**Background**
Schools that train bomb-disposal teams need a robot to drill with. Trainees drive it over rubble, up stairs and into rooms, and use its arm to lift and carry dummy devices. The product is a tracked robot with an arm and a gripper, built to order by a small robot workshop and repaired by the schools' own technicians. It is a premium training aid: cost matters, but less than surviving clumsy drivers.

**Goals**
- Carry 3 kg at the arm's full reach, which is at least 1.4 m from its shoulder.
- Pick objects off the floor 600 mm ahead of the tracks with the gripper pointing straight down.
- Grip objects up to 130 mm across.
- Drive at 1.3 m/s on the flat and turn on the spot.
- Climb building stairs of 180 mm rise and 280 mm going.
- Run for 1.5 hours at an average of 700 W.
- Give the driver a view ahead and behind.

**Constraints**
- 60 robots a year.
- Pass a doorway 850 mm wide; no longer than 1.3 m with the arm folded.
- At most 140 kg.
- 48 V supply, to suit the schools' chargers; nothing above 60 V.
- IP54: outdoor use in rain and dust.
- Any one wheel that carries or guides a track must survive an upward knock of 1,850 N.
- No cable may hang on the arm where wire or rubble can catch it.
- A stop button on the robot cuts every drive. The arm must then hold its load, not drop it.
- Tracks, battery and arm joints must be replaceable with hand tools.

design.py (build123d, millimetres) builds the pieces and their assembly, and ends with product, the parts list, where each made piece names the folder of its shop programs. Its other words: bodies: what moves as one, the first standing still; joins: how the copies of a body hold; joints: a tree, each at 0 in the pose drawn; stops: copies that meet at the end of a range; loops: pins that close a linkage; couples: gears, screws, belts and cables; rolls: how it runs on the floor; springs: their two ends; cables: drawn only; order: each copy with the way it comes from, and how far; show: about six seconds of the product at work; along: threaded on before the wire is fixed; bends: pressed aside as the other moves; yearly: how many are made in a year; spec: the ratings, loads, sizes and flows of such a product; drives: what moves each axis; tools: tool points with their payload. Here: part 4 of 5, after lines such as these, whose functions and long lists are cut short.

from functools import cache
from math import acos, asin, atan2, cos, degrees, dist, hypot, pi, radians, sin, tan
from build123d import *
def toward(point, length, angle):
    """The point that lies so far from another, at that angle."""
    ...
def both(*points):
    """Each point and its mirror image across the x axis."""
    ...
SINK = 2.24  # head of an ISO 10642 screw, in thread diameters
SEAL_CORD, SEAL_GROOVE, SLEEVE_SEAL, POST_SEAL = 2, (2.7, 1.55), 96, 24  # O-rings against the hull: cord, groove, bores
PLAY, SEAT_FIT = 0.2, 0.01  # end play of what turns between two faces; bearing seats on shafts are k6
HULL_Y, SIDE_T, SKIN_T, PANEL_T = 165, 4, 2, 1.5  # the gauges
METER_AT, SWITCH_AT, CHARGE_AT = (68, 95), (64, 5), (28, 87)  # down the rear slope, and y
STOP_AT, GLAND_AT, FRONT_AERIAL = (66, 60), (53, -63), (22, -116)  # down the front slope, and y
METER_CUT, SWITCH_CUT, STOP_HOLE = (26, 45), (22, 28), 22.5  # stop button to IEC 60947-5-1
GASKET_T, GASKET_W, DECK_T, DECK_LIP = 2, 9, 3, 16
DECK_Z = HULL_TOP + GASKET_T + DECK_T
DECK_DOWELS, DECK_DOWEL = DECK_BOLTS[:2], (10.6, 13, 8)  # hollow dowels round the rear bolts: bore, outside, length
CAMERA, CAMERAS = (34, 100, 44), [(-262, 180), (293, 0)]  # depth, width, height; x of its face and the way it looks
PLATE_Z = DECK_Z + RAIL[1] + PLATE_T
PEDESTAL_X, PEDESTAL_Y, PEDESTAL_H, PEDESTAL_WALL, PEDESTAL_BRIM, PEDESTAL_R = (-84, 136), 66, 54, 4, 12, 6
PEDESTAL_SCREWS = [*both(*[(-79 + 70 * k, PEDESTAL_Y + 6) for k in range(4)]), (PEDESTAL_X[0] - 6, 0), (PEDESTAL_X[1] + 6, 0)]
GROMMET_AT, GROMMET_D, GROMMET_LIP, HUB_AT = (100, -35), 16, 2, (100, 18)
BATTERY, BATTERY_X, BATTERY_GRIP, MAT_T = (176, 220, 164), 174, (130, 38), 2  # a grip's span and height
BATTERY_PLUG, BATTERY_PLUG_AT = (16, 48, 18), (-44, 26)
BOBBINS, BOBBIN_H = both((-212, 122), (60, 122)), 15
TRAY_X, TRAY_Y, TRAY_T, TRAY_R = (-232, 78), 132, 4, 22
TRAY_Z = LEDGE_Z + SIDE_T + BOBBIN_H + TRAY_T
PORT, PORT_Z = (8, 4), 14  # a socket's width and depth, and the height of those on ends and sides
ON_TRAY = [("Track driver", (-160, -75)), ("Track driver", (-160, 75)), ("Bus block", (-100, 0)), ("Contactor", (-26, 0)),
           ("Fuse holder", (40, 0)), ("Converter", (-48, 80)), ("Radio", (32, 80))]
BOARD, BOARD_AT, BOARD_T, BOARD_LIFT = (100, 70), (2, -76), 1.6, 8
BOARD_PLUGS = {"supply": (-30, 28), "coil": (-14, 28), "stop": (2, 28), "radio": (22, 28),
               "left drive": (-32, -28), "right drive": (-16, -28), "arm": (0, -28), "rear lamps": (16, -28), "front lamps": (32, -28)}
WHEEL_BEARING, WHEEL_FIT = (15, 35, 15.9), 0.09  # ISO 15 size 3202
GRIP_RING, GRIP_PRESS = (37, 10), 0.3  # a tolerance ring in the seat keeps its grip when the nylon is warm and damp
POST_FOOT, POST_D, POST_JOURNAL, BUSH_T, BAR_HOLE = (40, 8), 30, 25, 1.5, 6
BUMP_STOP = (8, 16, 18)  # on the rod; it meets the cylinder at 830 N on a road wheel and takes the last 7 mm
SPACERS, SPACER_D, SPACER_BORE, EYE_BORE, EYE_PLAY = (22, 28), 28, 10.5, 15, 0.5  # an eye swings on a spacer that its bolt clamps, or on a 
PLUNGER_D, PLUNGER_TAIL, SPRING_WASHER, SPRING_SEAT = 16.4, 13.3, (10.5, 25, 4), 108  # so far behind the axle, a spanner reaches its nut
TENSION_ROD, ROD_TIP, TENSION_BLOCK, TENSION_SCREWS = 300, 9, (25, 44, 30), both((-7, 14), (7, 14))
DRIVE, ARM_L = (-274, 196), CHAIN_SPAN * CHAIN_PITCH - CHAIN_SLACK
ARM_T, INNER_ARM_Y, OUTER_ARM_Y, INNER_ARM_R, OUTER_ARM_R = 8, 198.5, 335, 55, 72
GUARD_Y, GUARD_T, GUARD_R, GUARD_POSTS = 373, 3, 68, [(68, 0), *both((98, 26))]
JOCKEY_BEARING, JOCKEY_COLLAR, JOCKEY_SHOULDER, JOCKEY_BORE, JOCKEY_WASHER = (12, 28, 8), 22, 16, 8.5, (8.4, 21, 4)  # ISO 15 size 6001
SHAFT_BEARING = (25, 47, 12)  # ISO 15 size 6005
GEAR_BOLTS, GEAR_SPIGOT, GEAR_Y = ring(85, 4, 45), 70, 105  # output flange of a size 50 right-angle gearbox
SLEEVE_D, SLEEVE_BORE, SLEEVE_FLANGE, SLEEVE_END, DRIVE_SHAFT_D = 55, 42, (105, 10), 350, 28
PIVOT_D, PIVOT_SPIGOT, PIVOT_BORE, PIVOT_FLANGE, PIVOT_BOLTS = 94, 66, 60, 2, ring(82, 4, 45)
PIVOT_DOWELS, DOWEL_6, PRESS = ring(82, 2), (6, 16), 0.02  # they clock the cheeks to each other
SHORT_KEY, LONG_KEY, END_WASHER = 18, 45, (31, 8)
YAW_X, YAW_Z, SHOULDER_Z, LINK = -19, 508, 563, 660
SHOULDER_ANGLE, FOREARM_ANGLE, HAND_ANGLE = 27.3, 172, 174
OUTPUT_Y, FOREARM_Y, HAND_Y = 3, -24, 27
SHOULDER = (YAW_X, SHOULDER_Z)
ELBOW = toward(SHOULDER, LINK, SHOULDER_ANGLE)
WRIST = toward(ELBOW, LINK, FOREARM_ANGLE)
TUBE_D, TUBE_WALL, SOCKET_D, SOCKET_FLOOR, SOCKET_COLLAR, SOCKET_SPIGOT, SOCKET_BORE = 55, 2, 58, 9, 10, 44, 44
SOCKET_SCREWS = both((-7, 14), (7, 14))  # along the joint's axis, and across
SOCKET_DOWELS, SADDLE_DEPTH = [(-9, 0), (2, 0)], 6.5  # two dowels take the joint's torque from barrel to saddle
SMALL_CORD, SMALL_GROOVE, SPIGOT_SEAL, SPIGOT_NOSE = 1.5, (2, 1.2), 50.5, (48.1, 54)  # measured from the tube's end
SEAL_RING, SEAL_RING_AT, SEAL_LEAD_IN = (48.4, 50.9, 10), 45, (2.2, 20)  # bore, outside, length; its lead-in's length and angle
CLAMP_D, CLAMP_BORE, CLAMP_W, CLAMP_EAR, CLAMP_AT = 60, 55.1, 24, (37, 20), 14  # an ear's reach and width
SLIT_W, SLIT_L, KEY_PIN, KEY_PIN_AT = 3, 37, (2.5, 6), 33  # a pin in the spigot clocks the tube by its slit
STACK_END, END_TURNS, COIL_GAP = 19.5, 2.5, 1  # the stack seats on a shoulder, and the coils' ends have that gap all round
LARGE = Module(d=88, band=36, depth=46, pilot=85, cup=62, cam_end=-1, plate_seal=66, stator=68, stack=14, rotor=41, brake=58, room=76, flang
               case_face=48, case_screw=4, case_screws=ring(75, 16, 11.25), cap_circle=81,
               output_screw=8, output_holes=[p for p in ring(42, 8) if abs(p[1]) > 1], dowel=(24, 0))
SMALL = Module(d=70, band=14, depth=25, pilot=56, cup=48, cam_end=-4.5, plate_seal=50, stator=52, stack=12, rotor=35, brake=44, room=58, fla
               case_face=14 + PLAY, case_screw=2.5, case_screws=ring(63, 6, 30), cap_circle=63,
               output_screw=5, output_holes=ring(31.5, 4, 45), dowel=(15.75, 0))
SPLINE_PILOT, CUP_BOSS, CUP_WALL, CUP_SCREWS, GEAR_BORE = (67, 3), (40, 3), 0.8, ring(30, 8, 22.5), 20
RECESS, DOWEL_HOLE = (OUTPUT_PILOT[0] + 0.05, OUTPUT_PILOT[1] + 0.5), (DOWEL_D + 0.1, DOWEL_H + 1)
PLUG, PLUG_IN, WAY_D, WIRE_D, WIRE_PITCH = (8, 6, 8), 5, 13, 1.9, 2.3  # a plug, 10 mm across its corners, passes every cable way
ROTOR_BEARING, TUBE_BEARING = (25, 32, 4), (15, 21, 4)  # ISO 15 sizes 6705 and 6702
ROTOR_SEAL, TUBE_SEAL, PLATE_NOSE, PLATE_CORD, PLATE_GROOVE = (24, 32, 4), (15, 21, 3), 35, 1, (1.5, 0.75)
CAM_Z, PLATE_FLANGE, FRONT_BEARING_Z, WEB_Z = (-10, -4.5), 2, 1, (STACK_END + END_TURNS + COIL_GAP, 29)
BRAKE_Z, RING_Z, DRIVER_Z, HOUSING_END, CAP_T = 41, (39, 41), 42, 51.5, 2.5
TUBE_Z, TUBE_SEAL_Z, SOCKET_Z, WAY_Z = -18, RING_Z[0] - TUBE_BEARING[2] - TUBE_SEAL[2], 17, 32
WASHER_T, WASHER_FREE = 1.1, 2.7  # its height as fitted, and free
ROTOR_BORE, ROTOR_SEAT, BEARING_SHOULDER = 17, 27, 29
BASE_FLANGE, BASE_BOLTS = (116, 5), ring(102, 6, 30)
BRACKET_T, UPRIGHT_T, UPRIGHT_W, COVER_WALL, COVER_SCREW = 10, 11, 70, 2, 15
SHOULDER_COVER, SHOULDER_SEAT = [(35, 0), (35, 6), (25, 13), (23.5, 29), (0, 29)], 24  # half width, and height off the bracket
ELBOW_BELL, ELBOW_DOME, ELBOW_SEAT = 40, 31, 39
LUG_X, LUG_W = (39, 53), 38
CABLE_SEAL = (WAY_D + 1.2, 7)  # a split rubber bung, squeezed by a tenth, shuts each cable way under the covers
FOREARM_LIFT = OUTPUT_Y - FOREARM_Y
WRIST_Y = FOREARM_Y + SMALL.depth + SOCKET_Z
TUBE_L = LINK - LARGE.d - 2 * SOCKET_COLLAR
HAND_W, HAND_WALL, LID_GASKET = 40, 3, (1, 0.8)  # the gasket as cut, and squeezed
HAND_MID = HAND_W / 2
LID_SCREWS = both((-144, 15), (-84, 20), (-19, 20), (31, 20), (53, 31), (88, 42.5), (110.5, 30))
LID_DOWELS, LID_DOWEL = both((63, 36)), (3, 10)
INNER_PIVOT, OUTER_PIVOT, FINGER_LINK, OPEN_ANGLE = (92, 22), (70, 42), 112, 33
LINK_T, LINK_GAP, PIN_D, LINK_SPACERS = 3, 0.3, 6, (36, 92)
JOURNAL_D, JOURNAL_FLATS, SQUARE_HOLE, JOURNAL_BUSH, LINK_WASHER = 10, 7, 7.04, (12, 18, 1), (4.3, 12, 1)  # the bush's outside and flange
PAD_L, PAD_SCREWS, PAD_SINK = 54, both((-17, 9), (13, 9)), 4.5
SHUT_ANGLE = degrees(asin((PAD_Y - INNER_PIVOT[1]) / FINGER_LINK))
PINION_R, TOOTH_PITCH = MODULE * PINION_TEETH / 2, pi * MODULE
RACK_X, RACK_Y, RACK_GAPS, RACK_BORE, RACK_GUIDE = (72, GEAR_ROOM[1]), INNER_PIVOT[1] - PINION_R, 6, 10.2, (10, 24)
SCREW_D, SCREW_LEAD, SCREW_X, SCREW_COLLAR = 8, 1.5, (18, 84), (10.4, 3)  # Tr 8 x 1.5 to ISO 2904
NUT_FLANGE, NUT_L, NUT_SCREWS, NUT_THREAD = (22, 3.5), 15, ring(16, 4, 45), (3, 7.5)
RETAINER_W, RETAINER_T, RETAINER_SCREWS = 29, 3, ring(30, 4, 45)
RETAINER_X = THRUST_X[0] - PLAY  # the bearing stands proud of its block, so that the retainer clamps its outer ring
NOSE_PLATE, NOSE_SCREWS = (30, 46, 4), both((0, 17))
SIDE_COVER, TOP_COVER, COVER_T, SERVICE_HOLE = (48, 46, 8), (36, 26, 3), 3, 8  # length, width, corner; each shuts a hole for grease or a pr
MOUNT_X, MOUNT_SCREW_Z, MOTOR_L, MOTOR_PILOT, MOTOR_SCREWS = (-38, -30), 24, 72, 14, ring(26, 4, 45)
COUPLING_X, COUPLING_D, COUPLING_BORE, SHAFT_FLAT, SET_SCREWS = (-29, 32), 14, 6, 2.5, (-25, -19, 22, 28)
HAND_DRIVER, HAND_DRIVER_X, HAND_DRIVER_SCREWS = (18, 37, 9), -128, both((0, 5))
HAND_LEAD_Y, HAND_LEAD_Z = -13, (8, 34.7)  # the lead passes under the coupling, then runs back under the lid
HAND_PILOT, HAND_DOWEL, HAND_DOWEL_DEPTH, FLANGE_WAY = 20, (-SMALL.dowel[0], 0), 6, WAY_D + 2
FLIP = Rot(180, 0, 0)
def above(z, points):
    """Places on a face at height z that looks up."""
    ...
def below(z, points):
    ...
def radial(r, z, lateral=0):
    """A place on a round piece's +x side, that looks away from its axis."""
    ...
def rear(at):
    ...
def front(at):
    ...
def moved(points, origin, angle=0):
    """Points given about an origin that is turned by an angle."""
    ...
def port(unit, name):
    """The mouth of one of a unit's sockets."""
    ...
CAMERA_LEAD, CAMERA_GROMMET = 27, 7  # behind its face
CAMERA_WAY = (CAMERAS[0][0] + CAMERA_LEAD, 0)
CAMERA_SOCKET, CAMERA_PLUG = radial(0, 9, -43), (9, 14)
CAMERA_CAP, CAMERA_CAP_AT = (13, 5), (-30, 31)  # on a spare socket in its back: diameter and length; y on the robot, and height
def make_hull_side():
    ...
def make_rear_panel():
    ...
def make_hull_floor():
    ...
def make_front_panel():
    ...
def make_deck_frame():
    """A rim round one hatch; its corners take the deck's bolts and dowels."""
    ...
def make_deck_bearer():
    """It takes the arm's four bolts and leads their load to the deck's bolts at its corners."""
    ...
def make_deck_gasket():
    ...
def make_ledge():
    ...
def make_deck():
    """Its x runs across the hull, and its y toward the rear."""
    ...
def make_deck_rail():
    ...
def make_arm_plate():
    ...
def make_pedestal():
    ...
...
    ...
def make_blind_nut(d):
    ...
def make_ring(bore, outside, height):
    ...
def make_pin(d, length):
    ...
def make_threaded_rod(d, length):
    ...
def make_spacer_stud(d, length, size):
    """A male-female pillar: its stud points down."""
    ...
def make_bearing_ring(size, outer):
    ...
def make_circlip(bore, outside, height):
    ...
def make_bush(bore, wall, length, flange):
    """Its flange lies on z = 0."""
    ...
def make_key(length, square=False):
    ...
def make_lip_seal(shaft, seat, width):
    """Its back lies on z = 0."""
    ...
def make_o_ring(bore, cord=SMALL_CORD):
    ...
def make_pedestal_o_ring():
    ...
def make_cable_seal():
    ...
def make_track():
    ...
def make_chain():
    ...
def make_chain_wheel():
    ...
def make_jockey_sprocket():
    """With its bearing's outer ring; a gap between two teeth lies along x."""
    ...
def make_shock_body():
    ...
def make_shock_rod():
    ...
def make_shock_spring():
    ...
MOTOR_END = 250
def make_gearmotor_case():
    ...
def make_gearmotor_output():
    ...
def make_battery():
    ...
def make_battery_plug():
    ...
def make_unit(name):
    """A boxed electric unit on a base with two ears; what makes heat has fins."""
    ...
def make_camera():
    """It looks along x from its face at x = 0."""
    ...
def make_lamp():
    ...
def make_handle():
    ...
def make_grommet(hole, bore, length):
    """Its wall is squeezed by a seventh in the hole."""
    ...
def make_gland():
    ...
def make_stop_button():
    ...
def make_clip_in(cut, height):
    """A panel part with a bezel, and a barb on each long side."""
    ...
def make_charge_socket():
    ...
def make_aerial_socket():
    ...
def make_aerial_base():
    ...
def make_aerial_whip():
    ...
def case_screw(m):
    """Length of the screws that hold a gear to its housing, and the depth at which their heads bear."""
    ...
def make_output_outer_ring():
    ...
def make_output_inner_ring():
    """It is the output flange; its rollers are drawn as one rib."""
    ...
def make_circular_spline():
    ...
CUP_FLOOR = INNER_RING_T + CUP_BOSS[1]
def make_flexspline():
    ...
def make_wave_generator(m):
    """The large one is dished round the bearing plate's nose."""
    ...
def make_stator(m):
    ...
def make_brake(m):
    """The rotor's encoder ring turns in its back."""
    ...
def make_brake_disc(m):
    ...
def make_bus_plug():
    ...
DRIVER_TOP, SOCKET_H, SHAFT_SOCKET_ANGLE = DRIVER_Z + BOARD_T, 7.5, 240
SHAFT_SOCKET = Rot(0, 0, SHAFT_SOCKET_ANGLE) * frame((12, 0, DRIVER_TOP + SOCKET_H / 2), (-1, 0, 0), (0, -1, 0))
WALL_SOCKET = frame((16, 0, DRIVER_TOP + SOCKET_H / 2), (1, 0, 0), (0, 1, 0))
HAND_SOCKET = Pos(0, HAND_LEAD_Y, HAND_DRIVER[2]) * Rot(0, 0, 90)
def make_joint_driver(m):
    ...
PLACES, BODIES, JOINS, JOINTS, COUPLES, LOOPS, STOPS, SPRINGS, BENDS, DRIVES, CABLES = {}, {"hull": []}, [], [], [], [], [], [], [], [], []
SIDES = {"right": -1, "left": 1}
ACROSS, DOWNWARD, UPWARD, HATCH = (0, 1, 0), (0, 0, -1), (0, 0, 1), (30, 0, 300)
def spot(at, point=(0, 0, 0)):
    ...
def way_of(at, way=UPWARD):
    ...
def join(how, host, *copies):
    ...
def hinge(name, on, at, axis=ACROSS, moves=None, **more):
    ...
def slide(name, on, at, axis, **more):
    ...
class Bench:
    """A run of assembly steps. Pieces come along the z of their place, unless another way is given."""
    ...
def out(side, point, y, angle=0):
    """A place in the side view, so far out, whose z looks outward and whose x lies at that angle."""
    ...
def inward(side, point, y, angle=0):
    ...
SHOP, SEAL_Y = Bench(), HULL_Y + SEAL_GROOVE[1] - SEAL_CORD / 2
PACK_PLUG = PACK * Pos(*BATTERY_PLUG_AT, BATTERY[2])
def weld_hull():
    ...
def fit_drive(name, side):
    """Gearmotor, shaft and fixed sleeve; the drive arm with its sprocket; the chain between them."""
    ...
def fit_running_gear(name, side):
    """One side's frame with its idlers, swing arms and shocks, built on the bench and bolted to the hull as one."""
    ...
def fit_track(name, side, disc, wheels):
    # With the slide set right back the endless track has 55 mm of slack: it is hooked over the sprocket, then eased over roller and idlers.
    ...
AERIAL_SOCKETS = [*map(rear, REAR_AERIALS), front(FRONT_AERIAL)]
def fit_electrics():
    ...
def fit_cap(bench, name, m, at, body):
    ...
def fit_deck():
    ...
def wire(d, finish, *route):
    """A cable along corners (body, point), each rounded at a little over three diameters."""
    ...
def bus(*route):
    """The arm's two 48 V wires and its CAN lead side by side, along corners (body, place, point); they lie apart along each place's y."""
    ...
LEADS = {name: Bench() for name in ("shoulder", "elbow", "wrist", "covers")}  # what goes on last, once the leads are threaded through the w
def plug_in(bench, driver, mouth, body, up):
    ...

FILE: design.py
def build_gear(m, at, output, body, turned, rotor):
    """A joint's gear on the bench, with its cable tube; also its flexspline, wave generator and that tube."""
    gear, inside, ahead = Bench(turned), at * Pos(0, 0, m.depth), way_of(at, DOWNWARD)
    if m is SMALL:
        _, cup, cam = gear.unit(ahead, ("Wrist reducer case", at, body), ("Wrist reducer output", output, turned), ("Wrist wave generator", inside, rotor))
        join("glue", cup, tube := gear.put("Wrist cable tube", inside))
        return gear, cup, cam, tube
    _, flange = gear.unit(ahead, ("Output bearing outer ring", at, body), ("Output bearing inner ring", output, turned))
    join("press", flange, tube := gear.put("Cable tube", inside, ahead))
    cup = gear.put("Joint flexspline", output)
    gear.each("Cap screw M6x10", [output * p for p in above(CUP_FLOOR, CUP_SCREWS)])
    gear.put("Gear band", at, body=body)
    for hole in GREASE_HOLES:
        gear.put("Set screw M4x6", at * hole * Pos(0, 0, -PLAY), body=body, travel=20)
    gear.put("Joint circular spline", at, body=body)
    return gear, cup, gear.put("Joint wave generator", inside, body=rotor), tube


def build_joint(name, m, at, output, body, turned, ratio):
    """A joint module on the bench. at: its housing, which is part of body; output: its flange, which is part of turned."""
    size, bench, rotor = "Joint" if m is LARGE else "Wrist", Bench(body), f"{name} rotor"
    inside, ahead, behind = at * Pos(0, 0, m.depth), way_of(at, DOWNWARD), way_of(at)
    housing = bench.put("Base housing" if body == "hull" else f"{size} housing", at)
    bench.put("Wave washer", inside * Pos(0, 0, WEB_Z[0] + ROTOR_BEARING[2]), ahead)
    stator = bench.put(f"{size} stator", inside, ahead)
    spindle = Bench(rotor)
    shaft = spindle.put("Rotor shaft", inside)
    magnets = spindle.put(f"{size} rotor", inside * Pos(0, 0, m.stack_z[0]), ahead)
    for z, way in ((FRONT_BEARING_Z, ahead), (WEB_Z[0], behind)):
        join("press", shaft, spindle.bearing(6705, inside * Pos(0, 0, z), way, rotor, body)[0])
    join("press", shaft, spindle.put("Tube lip seal", inside * Pos(0, 0, TUBE_SEAL_Z + TUBE_SEAL[2]) * FLIP, behind))
    join("press", shaft, spindle.bearing(6702, inside * Pos(0, 0, RING_Z[0] - TUBE_BEARING[2]), behind, turned, rotor)[1])
    bench.take(rotor, spindle, ahead)
    join("glue", housing, stator)
    shield = Bench(body)
    join("press", shield.put(f"{size} bearing plate", inside), shield.put("Rotor lip seal", inside * FLIP))
    shield.put(f"{size} plate O-ring", inside * Pos(0, 0, PLATE_GROOVE[1] - PLATE_CORD / 2), ahead)
    bench.take(f"{name} bearing plate", shield, ahead)
    disc = bench.unit(behind, (f"{size} brake", inside, body), (f"{size} brake disc", inside, rotor))[1]
    join("glue", shaft, magnets, bench.put("Rotor encoder ring", inside * Pos(0, 0, RING_Z[0]), body=rotor))
    gear, cup, cam, tube = build_gear(m, at, output, body, turned, rotor)
    bench.take(f"{name} reducer", gear, ahead)
    join("glue", shaft, cam, disc)  # retaining compound; the flats carry the torque
    join("glue", tube, bench.put("Output encoder ring", inside * Pos(0, 0, RING_Z[0] + 0.3), body=turned))
    length, seat = case_screw(m)
    bench.each(f"Cap screw M{m.case_screw}x{length}", [at * p for p in below(seat, m.case_screws)])
    driver = bench.put(f"{size} driver", inside)
    bench.each("Cap screw M2.5x20", [inside * p for p in above(DRIVER_TOP, m.brake_screws)])
    for mouth in (SHAFT_SOCKET, WALL_SOCKET):
        plug_in(bench if body == "hull" else LEADS[name], driver, inside * mouth, body, behind)
    if body != "hull":
        fit_cap(LEADS[name], name, m, inside * Pos(0, 0, HOUSING_END), body)
    wire(2.4, "orange plastic", (body, spot(inside, (*m.lead_hole, STACK_END + END_TURNS))), (body, spot(inside, (*m.lead_hole, DRIVER_Z))))
    wire(1.6, "blue plastic", (body, spot(inside, (0, -20, BRAKE_Z))), (body, spot(inside, (0, -20, DRIVER_Z))))
    hinge(rotor, body, spot(inside), behind)
    COUPLES.append({"follows": rotor, "drive": name, "ratio": ratio, "between": [cam, cup], "unit": True})
    return bench, [stator, magnets]


def fit_socket(bench, piece, at, slit, dowels=SOCKET_DOWELS):
    end = Bench(bench.body)
    socket = end.put(piece, at)
    join("press", socket, end.put("Key pin", at * key_pin_place(slit) * Pos(0, 0, 1.8 - KEY_PIN[1])))
    for place in above(0.5 - SADDLE_DEPTH, dowels):
        join("press", socket, end.put("Dowel 6x16", at * place))
    end.put("Spigot O-ring", at * Pos(0, 0, SOCKET_COLLAR + SPIGOT_SEAL))
    bench.take(socket.lower(), end, way_of(at))
    bench.each("Cap screw M5x20", [at * p for p in above(SOCKET_FLOOR, SOCKET_SCREWS)])
    return socket


def fit_tube(piece, socket, far_slit, body):
    """A tube with a clamp at each end, pushed onto a socket. With a clamp loosened, the joint behind it can be changed."""
    bench, at = Bench(body), socket * Pos(0, 0, SOCKET_COLLAR)
    tube = bench.put(piece, at)
    for end in (at, at * Pos(0, 0, TUBE_L) * FLIP):
        join("glue", tube, bench.put("Seal ring", end * Pos(0, 0, SEAL_RING_AT), way_of(end, DOWNWARD)))  # set to depth on a mandrel
    for z, angle, way in ((CLAMP_AT, 0, DOWNWARD), (TUBE_L - CLAMP_AT, far_slit, UPWARD)):
        clamp = at * Pos(0, 0, z) * Rot(0, 0, angle)
        join("clamp", tube, bench.put("Tube clamp", clamp, way_of(at, way)))
        bench.each("Cap screw M4x20", [clamp * p for p in CLAMP_HOLES])
    SHOP.take(piece.lower(), bench, way_of(at))
    return tube


def saddle(m, at):
    return at * radial(m.d / 2, m.depth + SOCKET_Z)


TURRET = Pos(YAW_X, 0, YAW_Z)
YAW_MODULE, SHOULDER_MODULE = TURRET * FLIP, out(1, SHOULDER, OUTPUT_Y, SHOULDER_ANGLE)
ELBOW_MODULE, FOREARM = out(1, ELBOW, OUTPUT_Y, SHOULDER_ANGLE + 180), inward(1, ELBOW, OUTPUT_Y, FOREARM_ANGLE)
WRIST_MODULE, PALM = inward(1, WRIST, WRIST_Y, FOREARM_ANGLE + 180), out(1, WRIST, HAND_Y, HAND_ANGLE)
RAISE = (0, -1, 0)


def fit_arm():
    yaw, yaw_motor = build_joint("yaw", LARGE, YAW_MODULE, YAW_MODULE, "hull", "turret", 160)
    yaw.put("Base O-ring", YAW_MODULE * Pos(0, 0, BASE_SEAL_Z), UPWARD)
    SHOP.take("yaw", yaw, UPWARD)
    SHOP.each("Cap screw M6x12", above(PLATE_Z + BASE_FLANGE[1], moved(BASE_BOLTS, (YAW_X, 0))))
    pedestal = Bench()
    pedestal.put("Pedestal", Pos(0, 0, PLATE_Z))
    pedestal.put("Pedestal O-ring", Pos(0, 0, PLATE_Z + SEAL_Y - HULL_Y), DOWNWARD)
    SHOP.take("pedestal", pedestal, UPWARD)
    SHOP.each("Button screw M4x10", above(PLATE_Z + PEDESTAL_WALL, PEDESTAL_SCREWS))
    SHOP.put("Shoulder bracket", TURRET, body="turret")
    SHOP.each("Low screw M8x14", [TURRET * p for p in above(BRACKET_T - HEAD_ROOM[1], LARGE.output_holes)], body="turret")

    shoulder, shoulder_motor = build_joint("shoulder", LARGE, SHOULDER_MODULE, TURRET * UPRIGHT * FLIP, "upper arm", "turret", -160)
    near = fit_socket(shoulder, "Joint socket", saddle(LARGE, SHOULDER_MODULE), 90)
    SHOP.take("shoulder", shoulder, ACROSS)
    SHOP.each("Low screw M8x14", [TURRET * UPRIGHT * p for p in above(UPRIGHT_T - HEAD_ROOM[1], LARGE.output_holes)], body="turret")
    tube = fit_tube("Upper tube", saddle(LARGE, SHOULDER_MODULE) * Rot(0, 0, 90), 180, "upper arm")
    elbow, elbow_motor = build_joint("elbow", LARGE, ELBOW_MODULE, FOREARM * FLIP, "upper arm", "forearm", 160)
    join("clamp", tube, near, fit_socket(elbow, "Joint socket", saddle(LARGE, ELBOW_MODULE), 90))
    SHOP.take("elbow", elbow, way_of(SHOULDER_MODULE, (1, 0, 0)))

    knee = Bench("forearm")
    knee.put("Elbow bracket", FOREARM)
    near = fit_socket(knee, "Elbow socket", FOREARM * LUG_FACE, 0, dowels=())
    SHOP.take("elbow bracket", knee, RAISE)
    SHOP.each("Low screw M8x14", [FOREARM * p for p in above(BRACKET_T - HEAD_ROOM[1], LARGE.output_holes)], body="forearm")
    tube = fit_tube("Forearm tube", FOREARM * LUG_FACE, 0, "forearm")
    for angle in (0, 180):
        label = FOREARM * LUG_FACE * Pos(0, 0, SOCKET_COLLAR + TUBE_L / 2) * Rot(0, 0, angle)
        join("glue", tube, SHOP.put("Warning sign", label, way_of(label, (1, 0, 0)), "forearm"))
    wrist, wrist_motor = build_joint("wrist", SMALL, WRIST_MODULE, PALM * Pos(0, 0, -FLANGE_T) * FLIP, "forearm", "hand", -100)
    join("clamp", tube, near, fit_socket(wrist, "Wrist socket", saddle(SMALL, WRIST_MODULE), 0))
    SHOP.take("wrist", wrist, way_of(FOREARM, (1, 0, 0)))

    # Within these ranges the hand can reach the hull and the ground; the controller keeps it off them.
    bend, tilt = FOREARM_ANGLE - SHOULDER_ANGLE, HAND_ANGLE - FOREARM_ANGLE
    hinge("yaw", "hull", spot(TURRET), UPWARD, "turret", range=[-170, 170])
    hinge("shoulder", "turret", spot(SHOULDER_MODULE), RAISE, "upper arm", range=[-SHOULDER_ANGLE, 180 - SHOULDER_ANGLE])
    hinge("elbow", "upper arm", spot(ELBOW_MODULE), RAISE, "forearm", range=[-160 - bend, 160 - bend])
    hinge("wrist", "forearm", spot(WRIST_MODULE), RAISE, "hand", range=[-100 - tilt, 100 - tilt])
    # The lip seals take 0.025 N m of each motor. Large joints: 1.025 N m x 160 x 0.75 = 123. Their gear is rated 87 N m at 2000 rpm, which is 135 at
    # the shoulder's 533 rpm and 118 at 800; it bears 140 on average. Wrist: 0.195 N m x 100 x 0.72. The peaks are the gears' limits; each brake slips below that.
    for joint, motor, rated, peak, speed in (("yaw", yaw_motor, 118, 229, 30), ("shoulder", shoulder_motor, 123, 229, 20),
                                             ("elbow", elbow_motor, 118, 229, 30), ("wrist", wrist_motor, 14, 37, 45)):
        DRIVES.append({"joint": joint, "by": motor, "rated": rated, "peak": peak, "speed": speed, "brake": True})


def fit_finger(name, side):
    """A finger on its two pairs of links. side is 1 for the upper one."""
    inner, outer, finger = f"{name} inner links", f"{name} outer links", f"{name} finger"
    half = PALM if side > 0 else PALM * Pos(0, 0, HAND_W) * FLIP
    roots = [half * Pos(*pivot) * Rot(0, 0, OPEN_ANGLE) for pivot in (INNER_PIVOT, OUTER_PIVOT)]
    SHOP.put("Link pin", roots[1], body=outer, way=ACROSS)

    def links(z, face):
        for root, piece, body in zip(roots, ("Inner link", "Outer link"), (inner, outer)):
            SHOP.put(piece, root * Pos(0, 0, z), way_of(root * face), body)
            seat = root * Pos(0, 0, z + LINK_T / 2) * face * Pos(0, 0, LINK_T / 2)
            if body == inner:  # a wide washer covers the square
                SHOP.put("Link washer", seat, body=body)
                seat = seat * Pos(0, 0, LINK_WASHER[2])
            SHOP.put("Button screw M4x8", seat, body=body)

    tip, at = Bench(finger), half * Pos(*toward(INNER_PIVOT, FINGER_LINK, OPEN_ANGLE), HAND_MID)
    blade = tip.put("Finger", at)
    join("glue", blade, tip.put("Finger pad", at * PAD_FACE))
    tip.each("Sunk screw M3x6", [at * p * Pos(0, 0, (SINK * 3 - PAD_SINK) / 2) for p in PAD_HOLES])
    for root, body in zip(roots, (inner, outer)):
        tip.put("Link pin", root * Pos(FINGER_LINK, 0, 0), body=body)
    links(LINK_Z[0], FLIP)
    SHOP.take(finger, tip, way_of(half))
    SHOP.each("Link pin", [roots[0] * Pos(x, 0, 0) for x in LINK_SPACERS], body=inner)
    links(LINK_Z[1], Location())
    for z, face in ((LINK_Z[0], FLIP), (LINK_Z[1] + LINK_T, Location())):
        for root, body, pins in zip(roots, (inner, outer), ((*LINK_SPACERS, FINGER_LINK), (FINGER_LINK,))):
            SHOP.each("Button screw M4x8", [root * Pos(x, 0, z) * face for x in pins], body=body)
    axis, joint = way_of(half), "grip" if side > 0 else inner
    hinge(joint, "hand", spot(roots[0]), axis, inner, range=[SHUT_ANGLE - OPEN_ANGLE, 0])
    hinge(outer, "hand", spot(roots[1]), axis)
    hinge(finger, inner, spot(roots[0], (FINGER_LINK, 0, 0)), axis)
    LOOPS.append({"between": [finger, outer], "at": spot(roots[1], (FINGER_LINK, 0, 0)), "axis": axis})


def build_grip_drive():
    """Motor, lead screw and rack, made up on the bench; they go into the body as one."""
    drive, axis, mount, heel = Bench("hand"), PALM * along_screw(0), PALM * along_screw(MOUNT_X[0]), PALM * along_screw(RACK_X[0])
    face, back = PALM * along_screw(RETAINER_X) * FLIP, way_of(axis, DOWNWARD)
    rack = drive.put("Rack", heel, body="rack")
    screw, nut = drive.unit(back, ("Lead screw", axis, "lead screw"), ("Lead screw nut", heel, "rack"))
    drive.each("Cap screw M3x10", [heel * p for p in below(-NUT_FLANGE[1], NUT_SCREWS)], body="rack")
    drive.put("Thrust block", PALM, back)
    drive.bearing("30-8", axis * Pos(0, 0, RETAINER_X), back, "lead screw", "hand")
    drive.put("Thin nut M8", face, body="lead screw")
    drive.put("Bearing retainer", face)
    drive.each("Button screw M3x10", [face * p for p in above(RETAINER_T, RETAINER_SCREWS)])
    drive.put("Coupling", axis, back, "lead screw")
    power = Bench("hand")
    power.put("Motor mount", mount)
    motor = power.unit(back, ("Gripper motor", mount, "hand"), ("Gripper motor shaft", mount, "lead screw"))
    power.each("Cap screw M3x12", [mount * p for p in above(MOUNT_T, MOTOR_SCREWS)])
    drive.take("gripper motor", power, back)
    drive.each("Set screw M4x4", [axis * radial(SHAFT_FLAT + 4, z) for z in SET_SCREWS], body="lead screw", travel=8)
    hinge("lead screw", "hand", spot(axis), way_of(axis))
    slide("rack", "hand", spot(heel), way_of(axis))
    COUPLES.append({"follows": "lead screw", "drive": "rack", "ratio": -360 / SCREW_LEAD, "between": [screw, nut], "unit": True})
    # 1.1 N m x 53.4 x 0.35, for both fingers. There is no brake: at 3.8 degrees the screw locks itself
    DRIVES.append({"joint": "grip", "by": motor, "rated": 20, "peak": 30, "speed": 14, "brake": True})
    return drive, rack

def fit_gripper():
    SHOP.body, flange, case, lid = "hand", Bench("hand"), Bench("hand"), Bench("hand")
    join("press", flange.put("Tool flange", PALM * Pos(0, 0, -FLANGE_T)), flange.put("Cable bush", PALM * Pos(0, 0, RECESS[1] - FLANGE_T), RAISE),
         flange.put("Dowel 4x8", PALM * Pos(*HAND_DOWEL, -5.5)))
    SHOP.take("tool flange", flange, ACROSS)
    body = case.put("Gripper body", PALM)
    join("press", body, *case.each("Journal bush", [PALM * p for p in above(HAND_WALL, both(INNER_PIVOT))]),
         *case.each("Dowel 3x10", [PALM * p for p in above(HAND_W - 0.5 - LID_DOWEL[1], LID_DOWELS)]))
    board = PALM * Pos(HAND_DRIVER_X, 0, HAND_WALL)
    driver = case.put("Gripper driver", board)
    case.each("Cap screw M2.5x12", [board * p for p in above(HAND_DRIVER[2], HAND_DRIVER_SCREWS)])
    drive, rack = build_grip_drive()
    case.take("gripper drive", drive, ACROSS)
    for at in MOUNT_SCREWS:
        case.put("Sunk screw M3x8", PALM * at)
    join("press", body, case.put("Dowel 10x24", PALM * NOSE * Pos(0, 0, -RACK_GUIDE[1])))
    case.put("Nose plate", PALM * NOSE)
    case.each("Button screw M3x10", [PALM * NOSE * p for p in above(NOSE_PLATE[2], NOSE_SCREWS)])
    for piece, (size, at) in HAND_COVERS.items():
        case.put(piece, PALM * at)
        case.each("Sunk screw M3x6", [PALM * at * p for p in above(COVER_T, cover_screws(size))])
    SHOP.take("gripper", case, ACROSS)
    # With the lid off, these four screws and the plug free the gripper: the lead lifts off the drive, which stays in.
    for x, y in SMALL.output_holes:
        SHOP.put("Cap screw M5x20", PALM * Pos(x, y, HAND_WALL))
    plug_in(SHOP, driver, board * HAND_SOCKET, "hand", ACROSS)
    halves = (PALM * Pos(0, 0, HAND_MID), PALM * Pos(0, 0, HAND_MID) * FLIP)
    pinions = [SHOP.put("Pinion", half * Pos(*INNER_PIVOT) * Rot(0, 0, OPEN_ANGLE + PINION_PHASE), ACROSS, f"{name} inner links") for name, half in zip(("upper", "lower"), halves)]
    SHOP.put("Lid gasket", PALM * Pos(0, 0, BODY_H))
    join("press", lid.put("Gripper lid", PALM * Pos(0, 0, LID_Z)), *lid.each("Journal bush", [PALM * p for p in below(LID_Z, both(INNER_PIVOT))]))
    SHOP.take("gripper lid", lid, ACROSS)
    SHOP.each("Sunk screw M3x10", [PALM * p for p in above(HAND_W, LID_SCREWS)])
    for name, side in (("upper", 1), ("lower", -1)):
        fit_finger(name, side)
    COUPLES.append({"follows": "rack", "drive": "grip", "ratio": radians(PINION_R), "between": [rack, pinions[0]]})
    COUPLES.append({"follows": "lower inner links", "drive": "rack", "ratio": 1 / radians(PINION_R), "between": [pinions[1], rack]})
    STOPS.append({"joint": "grip", "at": 0, "between": [rack, body]})


def close_arm():
    """Until now every cable way is open to the plugs. The split seals go round the threaded leads from the covers' side."""
    covers, sideways = LEADS["covers"], [(0, 0, WAY_TOP - RECESS[1] - CABLE_SEAL[1] - 2), (0, -60, 0)]
    join("press", "Shoulder bracket-1", covers.put("Cable seal", TURRET * Rot(0, 0, 90) * Pos(0, 0, RECESS[1]), sideways, "turret"),
         covers.put("Cable seal", TURRET * UPRIGHT * Pos(0, 0, RECESS[1]), body="turret"))
    for at, way in ((FOREARM * Pos(0, 0, RECESS[1]), UPWARD), (FOREARM * LUG_FACE * Pos(0, 0, LUG_X[0] - LUG_X[1]), DOWNWARD)):
        join("press", "Elbow bracket-1", covers.put("Cable seal", at, way_of(at, way), "forearm"))
    for piece, at, screw, seat, body in (("Shoulder cover", TURRET * UPRIGHT * Pos(0, 0, UPRIGHT_T), "Cap screw M4x30", (COVER_SCREW, 0, SHOULDER_SEAT), "turret"),
                                         ("Elbow cover", FOREARM * Pos(0, 0, BRACKET_T), "Cap screw M4x45", (-COVER_SCREW, 0, ELBOW_SEAT), "forearm")):
        covers.put(piece, at, body=body)
        covers.put(screw, at * Pos(seat), body=body)
    for bench in LEADS.values():
        SHOP.steps += bench.steps


def lay_arm_cables():
    out_of_plug, level = (0, 0, PLUG[2] - PLUG_IN), spot(WALL_SOCKET)[2]

    def shaft(m, at, body):
        """From a driver's plug into its hollow shaft."""
        turned = at * Pos(0, 0, m.depth) * Rot(0, 0, SHAFT_SOCKET_ANGLE)
        return [(body, turned, p) for p in ((hypot(*spot(SHAFT_SOCKET, out_of_plug)[:2]), 0, level), (0, 0, level), (0, 0, WEB_Z[1]))]

    def wall(m, at, body, reach):
        """From a driver's other plug down beside the brake, and out through the barrel."""
        inside, gap = at * Pos(0, 0, m.depth), (m.brake + m.room) / 4
        return [(body, inside, (x, 0, z)) for x, z in ((spot(WALL_SOCKET, out_of_plug)[0], level), (gap, level), (gap, WAY_Z), (reach, WAY_Z))]

    def arriving(route):
        """The same way from its other end, with the wires on the same sides as they come."""
        return [(body, at * Rot(0, 0, 180), (-x, y, z)) for body, at, (x, y, z) in route[::-1]]

    def slack(at, body, z):
        """Waves in a tube: the lead is 60 mm longer than its way, for the joint to be drawn off its spigot."""
        return [(body, at, (150 + 45 * k, 0, z + 14 * (-1) ** k)) for k in range(9)]

    hub, across = Pos(spot(Pos(*HUB_AT, PLATE_Z) * port("Arm hub", "arm"))) * FLIP, TURRET * Rot(0, 0, -90)
    bus(*wall(LARGE, YAW_MODULE, "hull", 52), *[("hull", hub, (x, 0, 0)) for x in (-18, PORT[1])])
    behind = UPRIGHT_T - OUTPUT_Y + 8
    bus(*shaft(LARGE, YAW_MODULE, "hull"), *[("turret", across, (x, 0, z)) for x, z in ((0, -10), (0, 17), (behind, 17 + behind), (behind, RISE), (-OUTPUT_Y - 10, RISE))],
        *shaft(LARGE, SHOULDER_MODULE, "upper arm")[::-1])
    bus(*wall(LARGE, SHOULDER_MODULE, "upper arm", 105), *slack(SHOULDER_MODULE, "upper arm", LARGE.depth + SOCKET_Z), *arriving(wall(LARGE, ELBOW_MODULE, "upper arm", 105)))
    bus(*shaft(LARGE, ELBOW_MODULE, "upper arm"), *[("forearm", FOREARM, (x, 0, z)) for x, z in ((0, -10), (0, FOREARM_LIFT), (115, FOREARM_LIFT))],
        *slack(FOREARM, "forearm", FOREARM_LIFT), *arriving(wall(SMALL, WRIST_MODULE, "forearm", 100)))
    (low, high), y = HAND_LEAD_Z, HAND_LEAD_Y
    corners = (((0, 0, -FLANGE_T - 5), 90), ((0, 0, low), 90), ((0, y, low), 90), ((0, y, (low + high) / 2), 45), ((0, y, high), 0),
               ((HAND_DRIVER_X, y, high), 0), ((HAND_DRIVER_X, y, HAND_WALL + spot(HAND_SOCKET, out_of_plug)[2]), 0))
    bus(*shaft(SMALL, WRIST_MODULE, "forearm"), *[("hand", PALM * Pos(p) * Rot(0, 0, twist), (0, 0, 0)) for p, twist in corners])
    wire(2, "orange plastic", *[("hand", spot(PALM, p)) for p in ((MOUNT_X[0] - MOTOR_L, 0, HAND_MID), (HAND_DRIVER_X, 0, HAND_MID), (HAND_DRIVER_X, 0, HAND_WALL + HAND_DRIVER[2]))])


def lay_hull_cables():
    def lead(d, colour, *points):
        wire(d, f"{colour} plastic", *[("hull", p) for p in points])

    def pair(d, spread, *points):
        """A plus and a minus lead, so far to each side of the way; their ends stay on the sockets' floors."""
        for colour, side in (("red", 1), ("black", -1)):
            shift = [side * Vector(spread)] * len(points)
            for end, inner in ((0, 1), (-1, -2)):
                along = (Vector(points[end]) - Vector(points[inner])).normalized()
                shift[end] = shift[end] - along * shift[end].dot(along)
            lead(d, colour, *[Vector(p) + by for p, by in zip(points, shift)])

    def socket(k, name, outside=-PORT[1]):
        """A point on the axis of a socket of the unit k on the tray; without a distance, its floor."""
        unit, centre = ON_TRAY[k]
        return spot(Pos(*centre, TRAY_Z) * port(unit, name), (0, 0, outside))

    def plug(name, dx=0):
        x, y = BOARD_PLUGS[name]
        return BOARD_AT[0] + x + dx, BOARD_AT[1] + y, TRAY_Z + BOARD_LIFT + BOARD_T

    def rise(point, z):
        return point, (*point[:2], z)

    def arch(d, colour, start, end, z):
        lead(d, colour, *rise(start, z), *rise(end, z)[::-1])

    def behind(at, depth, y=0):
        """The end of a cable that comes up to a panel part from inside."""
        return spot(at, (0, y, -depth - 22)), spot(at, (0, y, -depth))

    right, left, busbar, contactor, fuse, converter, radio = range(len(ON_TRAY))
    level, low, high, tail = TRAY_Z + PORT_Z, 378, 383, TRAY_X[0]
    plus, minus, charge = [spot(PACK_PLUG, (0, y, BATTERY_PLUG[2])) for y in (-14, 2, 17)]
    lead(6, "red", *rise(plus, level), socket(fuse, "in", 24), socket(fuse, "in"))
    lead(6, "black", *rise(minus, level), (TRAY_X[1], 42, level), socket(busbar, "minus", 22), socket(busbar, "minus"))
    lead(6, "red", socket(fuse, "out"), socket(contactor, "in"))
    lead(6, "red", socket(contactor, "out"), socket(busbar, "plus"))
    for driver, (name, side) in zip((right, left), SIDES.items()):
        pair(3.8, (0, 0, 1.95), socket(busbar, name), socket(driver, name, 30), socket(driver, name))
        for d, colour, what, y in ((7, "orange", "motor", 9), (5, "green", "encoder", -9)):
            y, end = side * GEAR_Y + y, socket(driver, what)
            lead(d, colour, (DRIVE[0] + MOTOR_END, y, DRIVE[1]), (2, y, DRIVE[1]), (2, y, 275), (tail - 20, end[1], 275), (tail - 20, *end[1:]), end)
        arch(3, "yellow", plug(f"{name} drive"), socket(driver, "bus"), low if side < 0 else 374.5)
    # What runs up to the deck lies in a loop over the battery: deck and arm can be set down on the tracks before they are unplugged.
    x, y = GROMMET_AT
    supply, signal = [(*rise(start, z), (20, y - wide, z), (far, y - wide, z), (far, y, z), (x + dx, y, z), (x + dx, y, PLATE_Z + PORT_Z),
                       spot(Pos(*HUB_AT, PLATE_Z) * port("Arm hub", name), (0, 0, -PORT[1])))
                      for start, name, dx, wide, far, z in ((socket(busbar, "arm"), "supply", 2.5, 27, 240, 366), (plug("arm"), "bus", -2.5, 37, 250, 358))]
    pair(2.6, (1.3, 0, 1.3), *supply)
    lead(3, "yellow", *signal)
    lead(3, "red", *rise(socket(fuse, "switch"), high), (0, 30, high), (tail, 20, high), (tail - 45, 12, 331), *behind(rear(SWITCH_AT), 20, -6))
    lead(3, "red", *rise(socket(converter, "plus"), low), (tail, 8, low), (tail - 45, 0, 331), *behind(rear(SWITCH_AT), 20, 6))
    lead(2, "black", *[spot(rear(at), (7, y, -depth)) for at, y, depth in ((METER_AT, 2, 20), (METER_AT, 2, 34), (SWITCH_AT, 0, 34), (SWITCH_AT, 0, 20))])
    arch(3, "black", socket(busbar, "converter"), socket(converter, "minus"), 371)
    pair(2, (1.1, 0, 0), *rise(socket(converter, "out"), 377.5), *rise(plug("supply"), 377.5)[::-1])
    arch(2.5, "blue", plug("coil"), socket(contactor, "coil"), 387)
    arch(3, "grey", plug("radio"), socket(radio, "serial"), 372)
    # What runs to the front panel passes beside the battery's way out.
    ahead, beside = BATTERY_X + BATTERY[0] / 2 + 15, BATTERY[1] / 2 + 30
    for colour, offset in (("red", 2), ("black", -2)):
        x, y, z = socket(converter, "meter")
        lead(2, colour, *rise((x, y + offset, z), low), (tail, METER_AT[1] + offset, low), (tail - 45, METER_AT[1] + offset, 331), *behind(rear(METER_AT), 20, -offset))
        lead(2, "blue", *rise(plug("stop", offset), low), (TRAY_X[1] + offset - 4, beside - offset, low), (ahead - offset, beside - offset, 345),
             (ahead - offset, STOP_AT[1] - offset, 315), *behind(front(STOP_AT), 36, -2 * offset))
    pair(2.6, (0, 1.4, 0), *rise(charge, 366), (tail - 10, 46, 366), (tail - 40, 70, 340), *behind(rear(CHARGE_AT), 14))
    for k, at in enumerate(AERIAL_SOCKETS):
        far = [(tail + 20, -20 - 6 * k, 381), (tail - 20, spot(at)[1], 368)] if at in AERIAL_SOCKETS[:2] else [(TRAY_X[1] - 4, -beside, 381), (ahead - 15, -beside, 352)]
        lead(2.5, "black", *rise(socket(radio, k), 381), *far, *behind(at, 9))
    for start, dy in ((socket(radio, "rear"), 1.2), (plug("rear lamps"), -1.2)):
        lead(2, "black", *rise(start, 384), (170, 40 * dy, 384), (170, 2 * dy, 384), (tail + 50, 2 * dy, 384), (CAMERA_WAY[0], dy, 380), (CAMERA_WAY[0], dy, DECK_Z))
    gland, nose = front(GLAND_AT), spot(Pos(CAMERAS[1][0], 0, DECK_Z) * CAMERA_SOCKET, (0, 0, CAMERA_PLUG[1]))
    for start, dy in ((socket(radio, "front"), 1.2), (plug("front lamps"), -1.2)):
        lead(2, "black", *rise(start, 375), (TRAY_X[1] - 10 + dy, dy - beside, 375), (ahead - dy, dy - beside, 340), (ahead - dy, GLAND_AT[1] + dy, 330),
             spot(gland, (0, dy, -30)), spot(gland, (0, dy, 46)), (nose[0] + 14, nose[1] + dy, nose[2]), (nose[0], nose[1] + dy, nose[2]))


weld_hull()
for side_name, side_sign in SIDES.items():
    side_wheels = fit_running_gear(side_name, side_sign)
    fit_track(side_name, side_sign, fit_drive(side_name, side_sign), side_wheels)
fit_electrics()
fit_deck()
fit_arm()
fit_gripper()
close_arm()
lay_arm_cables()
lay_hull_cables()

if __name__ == "__main__":
    assembly = Compound(children=[
        *[at * make_hull_side() for at in PLACES["Hull side"]],  # Hull side
        *[at * make_hull_floor() for at in PLACES["Hull floor"]],  # Hull floor
        *[at * make_rear_panel() for at in PLACES["Rear panel"]],  # Rear panel
        *[at * make_front_panel() for at in PLACES["Front panel"]],  # Front panel
        *[at * make_battery_cradle() for at in PLACES["Battery cradle"]],  # Battery cradle
        *[at * make_deck_frame() for at in PLACES["Deck frame"]],  # Deck frame
        *[at * make_blind_nut(10) for at in PLACES["Weld nut M10"]],  # Weld nut M10
        *[at * make_ledge() for at in PLACES["Ledge"]],  # Ledge
        *[at * make_pin(6, 16) for at in PLACES["Cradle stud"]],  # Cradle stud
        *[at * make_track_frame() for at in PLACES["Track frame"]],  # Track frame
        *[at * make_wheel_axle() for at in PLACES["Wheel axle"]],  # Wheel axle
        *[at * make_axle_sleeve() for at in PLACES["Axle sleeve"]],  # Axle sleeve
        *[at * make_slide_block() for at in PLACES["Slide block"]],  # Slide block
        *[at * make_slide_sleeve() for at in PLACES["Slide sleeve"]],  # Slide sleeve
        *[at * make_push_sleeve() for at in PLACES["Push sleeve"]],  # Push sleeve
        *[at * make_threaded_rod(10, TENSION_ROD) for at in PLACES["Tension rod"]],  # Tension rod
        *[at * make_nut(10) for at in PLACES["Nut M10"]],  # Nut M10
        *[at * make_ring(*SPRING_WASHER) for at in PLACES["Spring seat washer"]],  # Spring seat washer
        *[at * make_tension_block() for at in PLACES["Tension block"]],  # Tension block
        *[at * make_recoil_spring() for at in PLACES["Recoil spring"]],  # Recoil spring
        *[at * make_plunger() for at in PLACES["Plunger"]],  # Plunger
        *[at * make_cap_screw(6, 40) for at in PLACES["Cap screw M6x40"]],  # Cap screw M6x40
        *[at * make_idler() for at in PLACES["Idler"]],  # Idler
        *[at * make_bearing_ring(WHEEL_BEARING, False) for at in PLACES["Bearing 3202 inner ring"]],  # Bearing 3202 inner ring
        *[at * make_bearing_ring(WHEEL_BEARING, True) for at in PLACES["Bearing 3202 outer ring"]],  # Bearing 3202 outer ring
        *[at * make_circlip(32, 37, 1.5) for at in PLACES["Wheel circlip"]],  # Wheel circlip
        *[at * make_circlip(WHEEL_BEARING[1] - GRIP_PRESS, *GRIP_RING) for at in PLACES["Tolerance ring"]],  # Tolerance ring
        *[at * make_ring(13, 24, 2.5) for at in PLACES["Axle washer"]],  # Axle washer
        *[at * make_nut(12, insert=True) for at in PLACES["Lock nut M12"]],  # Lock nut M12
        *[at * make_roller() for at in PLACES["Roller"]],  # Roller
        *[at * make_swing_arm() for at in PLACES["Swing arm"]],  # Swing arm
        *[at * make_bush(POST_JOURNAL, BUSH_T, 10, (35, BUSH_T)) for at in PLACES["Arm bush"]],  # Arm bush
        *[at * make_wheel_pin() for at in PLACES["Wheel pin"]],  # Wheel pin
        *[at * make_road_wheel() for at in PLACES["Road wheel"]],  # Road wheel
        *[at * make_post() for at in PLACES["Post"]],  # Post
        *[at * make_standoff() for at in PLACES["Standoff"]],  # Standoff
        *[at * make_shock_body() for at in PLACES["Shock body"]],  # Shock body
        *[at * make_shock_rod() for at in PLACES["Shock rod"]],  # Shock rod
        *[at * make_shock_spring() for at in PLACES["Shock spring"]],  # Shock spring
        *[at * make_ring(*BUMP_STOP) for at in PLACES["Shock bump stop"]],  # Shock bump stop
        *[at * make_shock_post() for at in PLACES["Shock post"]],  # Shock post
        *[at * make_shock_spacer(SPACERS[1]) for at in PLACES["Long shock spacer"]],  # Long shock spacer
        *[at * make_shock_spacer(SPACERS[0]) for at in PLACES["Short shock spacer"]],  # Short shock spacer
        *[at * make_ring(10.5, 20, 2) for at in PLACES["Washer M10"]],  # Washer M10
        *[at * make_hex_bolt(10, 45) for at in PLACES["Hex bolt M10x45"]],  # Hex bolt M10x45
        *[at * make_hex_bolt(12, 30) for at in PLACES["Hex bolt M12x30"]],  # Hex bolt M12x30
        *[at * make_nut(10, insert=True) for at in PLACES["Lock nut M10"]],  # Lock nut M10
        *[at * make_o_ring(POST_SEAL, SEAL_CORD) for at in PLACES["Post O-ring"]],  # Post O-ring
        *[at * make_cap_screw(12, 25) for at in PLACES["Cap screw M12x25"]],  # Cap screw M12x25
        *[at * make_gearmotor_case() for at in PLACES["Gearmotor case"]],  # Gearmotor case
        *[at * make_gearmotor_output() for at in PLACES["Gearmotor output"]],  # Gearmotor output
        *[at * make_fixed_sleeve() for at in PLACES["Fixed sleeve"]],  # Fixed sleeve
        *[at * make_drive_shaft() for at in PLACES["Drive shaft"]],  # Drive shaft
        *[at * make_bearing_ring(SHAFT_BEARING, False) for at in PLACES["Bearing 6005 inner ring"]],  # Bearing 6005 inner ring
        *[at * make_bearing_ring(SHAFT_BEARING, True) for at in PLACES["Bearing 6005 outer ring"]],  # Bearing 6005 outer ring
        *[at * make_circlip(23.9, 30, 1.2) for at in PLACES["Shaft circlip"]],  # Shaft circlip
        *[at * make_lip_seal(*SHAFT_BEARING[:2], 7) for at in PLACES["Lip seal"]],  # Lip seal
        *[at * make_key(LONG_KEY) for at in PLACES["Long key"]],  # Long key
        *[at * make_o_ring(SLEEVE_SEAL, SEAL_CORD) for at in PLACES["Sleeve O-ring"]],  # Sleeve O-ring
        *[at * make_ring(*SEAL_WASHERS["M8"]) for at in PLACES["Seal washer M8"]],  # Seal washer M8
        *[at * make_hex_bolt(8, 25) for at in PLACES["Hex bolt M8x25"]],  # Hex bolt M8x25
        *[at * make_inner_arm_plate() for at in PLACES["Inner arm plate"]],  # Inner arm plate
        *[at * make_bearing_housing() for at in PLACES["Bearing housing"]],  # Bearing housing
        *[at * make_button_screw(6, 16) for at in PLACES["Button screw M6x16"]],  # Button screw M6x16
        *[at * make_pivot_tube() for at in PLACES["Pivot tube"]],  # Pivot tube
        *[at * make_pin(*DOWEL_6) for at in PLACES["Dowel 6x16"]],  # Dowel 6x16
        *[at * make_tie_bar() for at in PLACES["Tie bar"]],  # Tie bar
        *[at * make_cap_screw(6, 20) for at in PLACES["Cap screw M6x20"]],  # Cap screw M6x20
        *[at * make_sprocket_shaft() for at in PLACES["Sprocket shaft"]],  # Sprocket shaft
        *[at * make_sprocket_hub() for at in PLACES["Sprocket hub"]],  # Sprocket hub
        *[at * make_sprocket_guide() for at in PLACES["Sprocket guide"]],  # Sprocket guide
        *[at * make_sprocket_disc() for at in PLACES["Sprocket disc"]],  # Sprocket disc
        *[at * make_outer_arm_plate() for at in PLACES["Outer arm plate"]],  # Outer arm plate
        *[at * make_jockey_bush() for at in PLACES["Jockey bush"]],  # Jockey bush
        *[at * make_jockey_sprocket() for at in PLACES["Jockey sprocket"]],  # Jockey sprocket
        *[at * make_bearing_ring(JOCKEY_BEARING, False) for at in PLACES["Jockey inner ring"]],  # Jockey inner ring
        *[at * make_ring(*JOCKEY_WASHER) for at in PLACES["Jockey washer"]],  # Jockey washer
        *[at * make_ring(8.4, 16, 1.6) for at in PLACES["Washer M8"]],  # Washer M8
        *[at * make_hex_bolt(8, 45) for at in PLACES["Hex bolt M8x45"]],  # Hex bolt M8x45
        *[at * make_nut(8, insert=True) for at in PLACES["Lock nut M8"]],  # Lock nut M8
        *[at * make_bush(SLEEVE_D, 2.5, 20, (70, PIVOT_FLANGE)) for at in PLACES["Pivot bush"]],  # Pivot bush
        *[at * make_end_washer() for at in PLACES["End washer"]],  # End washer
        *[at * make_sunk_screw(8, 25) for at in PLACES["Sunk screw M8x25"]],  # Sunk screw M8x25
        *[at * make_circlip(52, 62, 2) for at in PLACES["Sleeve circlip"]],  # Sleeve circlip
        *[at * make_hex_bolt(10, 55) for at in PLACES["Hex bolt M10x55"]],  # Hex bolt M10x55
        *[at * make_key(SHORT_KEY, square=True) for at in PLACES["Short key"]],  # Short key
        *[at * make_chain_wheel() for at in PLACES["Chain wheel"]],  # Chain wheel
        *[at * make_chain() for at in PLACES["Chain"]],  # Chain
        *[at * make_track() for at in PLACES["Track"]],  # Track
        *[at * make_side_plate() for at in PLACES["Side plate"]],  # Side plate
        *[at * make_cap_screw(10, 20) for at in PLACES["Cap screw M10x20"]],  # Cap screw M10x20
        *[at * make_spacer_stud(10, GUARD_Y - OUTER_ARM_Y - ARM_T, 6) for at in PLACES["Guard pillar"]],  # Guard pillar
        *[at * make_chain_guard() for at in PLACES["Chain guard"]],  # Chain guard
        *[at * make_button_screw(6, 12) for at in PLACES["Button screw M6x12"]],  # Button screw M6x12
        *[at * make_battery_mat() for at in PLACES["Battery mat"]],  # Battery mat
        *[at * make_battery() for at in PLACES["Battery"]],  # Battery
        *[at * make_battery_plug() for at in PLACES["Battery plug"]],  # Battery plug
        *[at * make_battery_strap() for at in PLACES["Battery strap"]],  # Battery strap
        *[at * make_nut(6, insert=True) for at in PLACES["Lock nut M6"]],  # Lock nut M6
        *[at * make_clip_in(METER_CUT, 2.5) for at in PLACES["Battery meter"]],  # Battery meter
        *[at * make_clip_in(SWITCH_CUT, 6) for at in PLACES["Main switch"]],  # Main switch
        *[at * make_charge_socket() for at in PLACES["Charge socket"]],  # Charge socket
        *[at * make_nut(12, 6) for at in PLACES["Thin nut M12"]],  # Thin nut M12
        *[at * make_gland() for at in PLACES["Cable gland"]],  # Cable gland
        *[at * make_stop_button() for at in PLACES["Stop button"]],  # Stop button
        *[at * make_nut(22) for at in PLACES["Stop button nut"]],  # Stop button nut
        *[at * make_aerial_socket() for at in PLACES["Aerial socket"]],  # Aerial socket
        *[at * make_nut(8, 4) for at in PLACES["Thin nut M8"]],  # Thin nut M8
        *[at * make_tray() for at in PLACES["Tray"]],  # Tray
        *[at * make_ring(3, PILLAR_D, TRAY_T + BOARD_LIFT) for at in PLACES["Board pillar"]],  # Board pillar
        *[at * make_unit("Track driver") for at in PLACES["Track driver"]],  # Track driver
        *[at * make_unit("Bus block") for at in PLACES["Bus block"]],  # Bus block
        *[at * make_unit("Contactor") for at in PLACES["Contactor"]],  # Contactor
        *[at * make_unit("Fuse holder") for at in PLACES["Fuse holder"]],  # Fuse holder
        *[at * make_unit("Converter") for at in PLACES["Converter"]],  # Converter
        *[at * make_unit("Radio") for at in PLACES["Radio"]],  # Radio
        *[at * make_cap_screw(4, 10) for at in PLACES["Cap screw M4x10"]],  # Cap screw M4x10
        *[at * make_control_board() for at in PLACES["Control board"]],  # Control board
        *[at * make_button_screw(3, 6) for at in PLACES["Button screw M3x6"]],  # Button screw M3x6
        *[at * make_spacer_stud(15, BOBBIN_H, 4) for at in PLACES["Rubber mount"]],  # Rubber mount
        *[at * make_deck_gasket() for at in PLACES["Deck gasket"]],  # Deck gasket
        *[at * make_ring(*SEAL_WASHERS["G1/4"]) for at in PLACES["Seal washer G1/4"]],  # Seal washer G1/4
        *[at * make_deck() for at in PLACES["Deck"]],  # Deck
        *[at * make_deck_bearer() for at in PLACES["Deck bearer"]],  # Deck bearer
        *[at * make_grommet(CAMERA_GROMMET, 4.6, DECK_T + 2) for at in PLACES["Camera grommet"]],  # Camera grommet
        *[at * make_handle() for at in PLACES["Handle"]],  # Handle
        *[at * make_camera() for at in PLACES["Camera"]],  # Camera
        *[at * make_lamp() for at in PLACES["Lamp"]],  # Lamp
        *[at * make_pin(*CAMERA_PLUG) for at in PLACES["Camera plug"]],  # Camera plug
        *[at * make_pin(*CAMERA_CAP) for at in PLACES["Camera cap"]],  # Camera cap
        *[at * make_camera_hood() for at in PLACES["Camera hood"]],  # Camera hood
        *[at * make_ring(*SEAL_WASHERS["M4"]) for at in PLACES["Seal washer M4"]],  # Seal washer M4
        *[at * make_circlip(DECK_DOWEL[0], DECK_DOWEL[1] + 2 * PRESS, DECK_DOWEL[2]) for at in PLACES["Deck dowel"]],  # Deck dowel
        *[at * make_cap_screw(10, 25) for at in PLACES["Cap screw M10x25"]],  # Cap screw M10x25
        *[at * make_deck_rail() for at in PLACES["Deck rail"]],  # Deck rail
        *[at * make_arm_plate() for at in PLACES["Arm plate"]],  # Arm plate
        *[at * make_cap_screw(8, 30) for at in PLACES["Cap screw M8x30"]],  # Cap screw M8x30
        *[at * make_grommet(GROMMET_D, 12, PLATE_Z - DECK_Z + DECK_T + 2) for at in PLACES["Grommet"]],  # Grommet
        *[at * make_unit("Arm hub") for at in PLACES["Arm hub"]],  # Arm hub
        *[at * make_aerial_base() for at in PLACES["Aerial base"]],  # Aerial base
        *[at * make_aerial_whip() for at in PLACES["Aerial whip"]],  # Aerial whip
        *[at * make_base_housing() for at in PLACES["Base housing"]],  # Base housing
        *[at * make_ring(28, 31.6, WASHER_T) for at in PLACES["Wave washer"]],  # Wave washer
        *[at * make_stator(LARGE) for at in PLACES["Joint stator"]],  # Joint stator
        *[at * make_rotor_shaft() for at in PLACES["Rotor shaft"]],  # Rotor shaft
        *[at * make_ring(ROTOR_SEAT + 0.04, LARGE.rotor, STACK_END - LARGE.stack_z[0]) for at in PLACES["Joint rotor"]],  # Joint rotor

        *[at * make_bearing_ring(ROTOR_BEARING, False) for at in PLACES["Bearing 6705 inner ring"]],  # Bearing 6705 inner ring
        *[at * make_bearing_ring(ROTOR_BEARING, True) for at in PLACES["Bearing 6705 outer ring"]],  # Bearing 6705 outer ring
        *[at * make_bearing_ring(TUBE_BEARING, False) for at in PLACES["Bearing 6702 inner ring"]],  # Bearing 6702 inner ring
        *[at * make_bearing_ring(TUBE_BEARING, True) for at in PLACES["Bearing 6702 outer ring"]],  # Bearing 6702 outer ring
        *[at * make_bearing_plate(LARGE) for at in PLACES["Joint bearing plate"]],  # Joint bearing plate
        *[at * make_o_ring(LARGE.plate_seal, PLATE_CORD) for at in PLACES["Joint plate O-ring"]],  # Joint plate O-ring
        *[at * make_lip_seal(*ROTOR_SEAL) for at in PLACES["Rotor lip seal"]],  # Rotor lip seal
        *[at * make_lip_seal(*TUBE_SEAL) for at in PLACES["Tube lip seal"]],  # Tube lip seal
        *[at * make_brake(LARGE) for at in PLACES["Joint brake"]],  # Joint brake
        *[at * make_brake_disc(LARGE) for at in PLACES["Joint brake disc"]],  # Joint brake disc
        *[at * make_ring(ROTOR_BEARING[0] + 0.04, 32, RING_Z[1] - RING_Z[0]) for at in PLACES["Rotor encoder ring"]],  # Rotor encoder ring
        *[at * make_output_outer_ring() for at in PLACES["Output bearing outer ring"]],  # Output bearing outer ring
        *[at * make_output_inner_ring() for at in PLACES["Output bearing inner ring"]],  # Output bearing inner ring
        *[at * make_gear_band() for at in PLACES["Gear band"]],  # Gear band
        *[at * make_set_screw(4, 6) for at in PLACES["Set screw M4x6"]],  # Set screw M4x6
        *[at * make_circular_spline() for at in PLACES["Joint circular spline"]],  # Joint circular spline
        *[at * make_flexspline() for at in PLACES["Joint flexspline"]],  # Joint flexspline
        *[at * make_cap_screw(6, 10) for at in PLACES["Cap screw M6x10"]],  # Cap screw M6x10
        *[at * make_wave_generator(LARGE) for at in PLACES["Joint wave generator"]],  # Joint wave generator
        *[at * make_cable_tube(LARGE) for at in PLACES["Cable tube"]],  # Cable tube
        *[at * make_ring(TUBE_BEARING[0] + 0.04, 20.4, RING_Z[1] - RING_Z[0] - 0.3) for at in PLACES["Output encoder ring"]],  # Output encoder ring
        *[at * make_cap_screw(4, 50) for at in PLACES["Cap screw M4x50"]],  # Cap screw M4x50
        *[at * make_joint_driver(LARGE) for at in PLACES["Joint driver"]],  # Joint driver
        *[at * make_bus_plug() for at in PLACES["Bus plug"]],  # Bus plug
        *[at * make_cap_screw(2.5, 20) for at in PLACES["Cap screw M2.5x20"]],  # Cap screw M2.5x20
        *[at * make_o_ring(LARGE.pilot, SEAL_CORD) for at in PLACES["Base O-ring"]],  # Base O-ring
        *[at * make_cap_screw(6, 12) for at in PLACES["Cap screw M6x12"]],  # Cap screw M6x12
        *[at * make_pedestal() for at in PLACES["Pedestal"]],  # Pedestal
        *[at * make_pedestal_o_ring() for at in PLACES["Pedestal O-ring"]],  # Pedestal O-ring
        *[at * make_button_screw(4, 10) for at in PLACES["Button screw M4x10"]],  # Button screw M4x10
        *[at * make_shoulder_bracket() for at in PLACES["Shoulder bracket"]],  # Shoulder bracket
        *[at * make_cable_seal() for at in PLACES["Cable seal"]],  # Cable seal
        *[at * make_low_screw(8, 14) for at in PLACES["Low screw M8x14"]],  # Low screw M8x14
        *[at * make_housing(LARGE) for at in PLACES["Joint housing"]],  # Joint housing
        *[at * make_cap(LARGE) for at in PLACES["Joint cap"]],  # Joint cap
        *[at * make_o_ring(LARGE.room - 2.4) for at in PLACES["Joint O-ring"]],  # Joint O-ring
        *[at * make_sunk_screw(2.5, 8) for at in PLACES["Sunk screw M2.5x8"]],  # Sunk screw M2.5x8
        *[at * make_socket(LARGE, 90) for at in PLACES["Joint socket"]],  # Joint socket
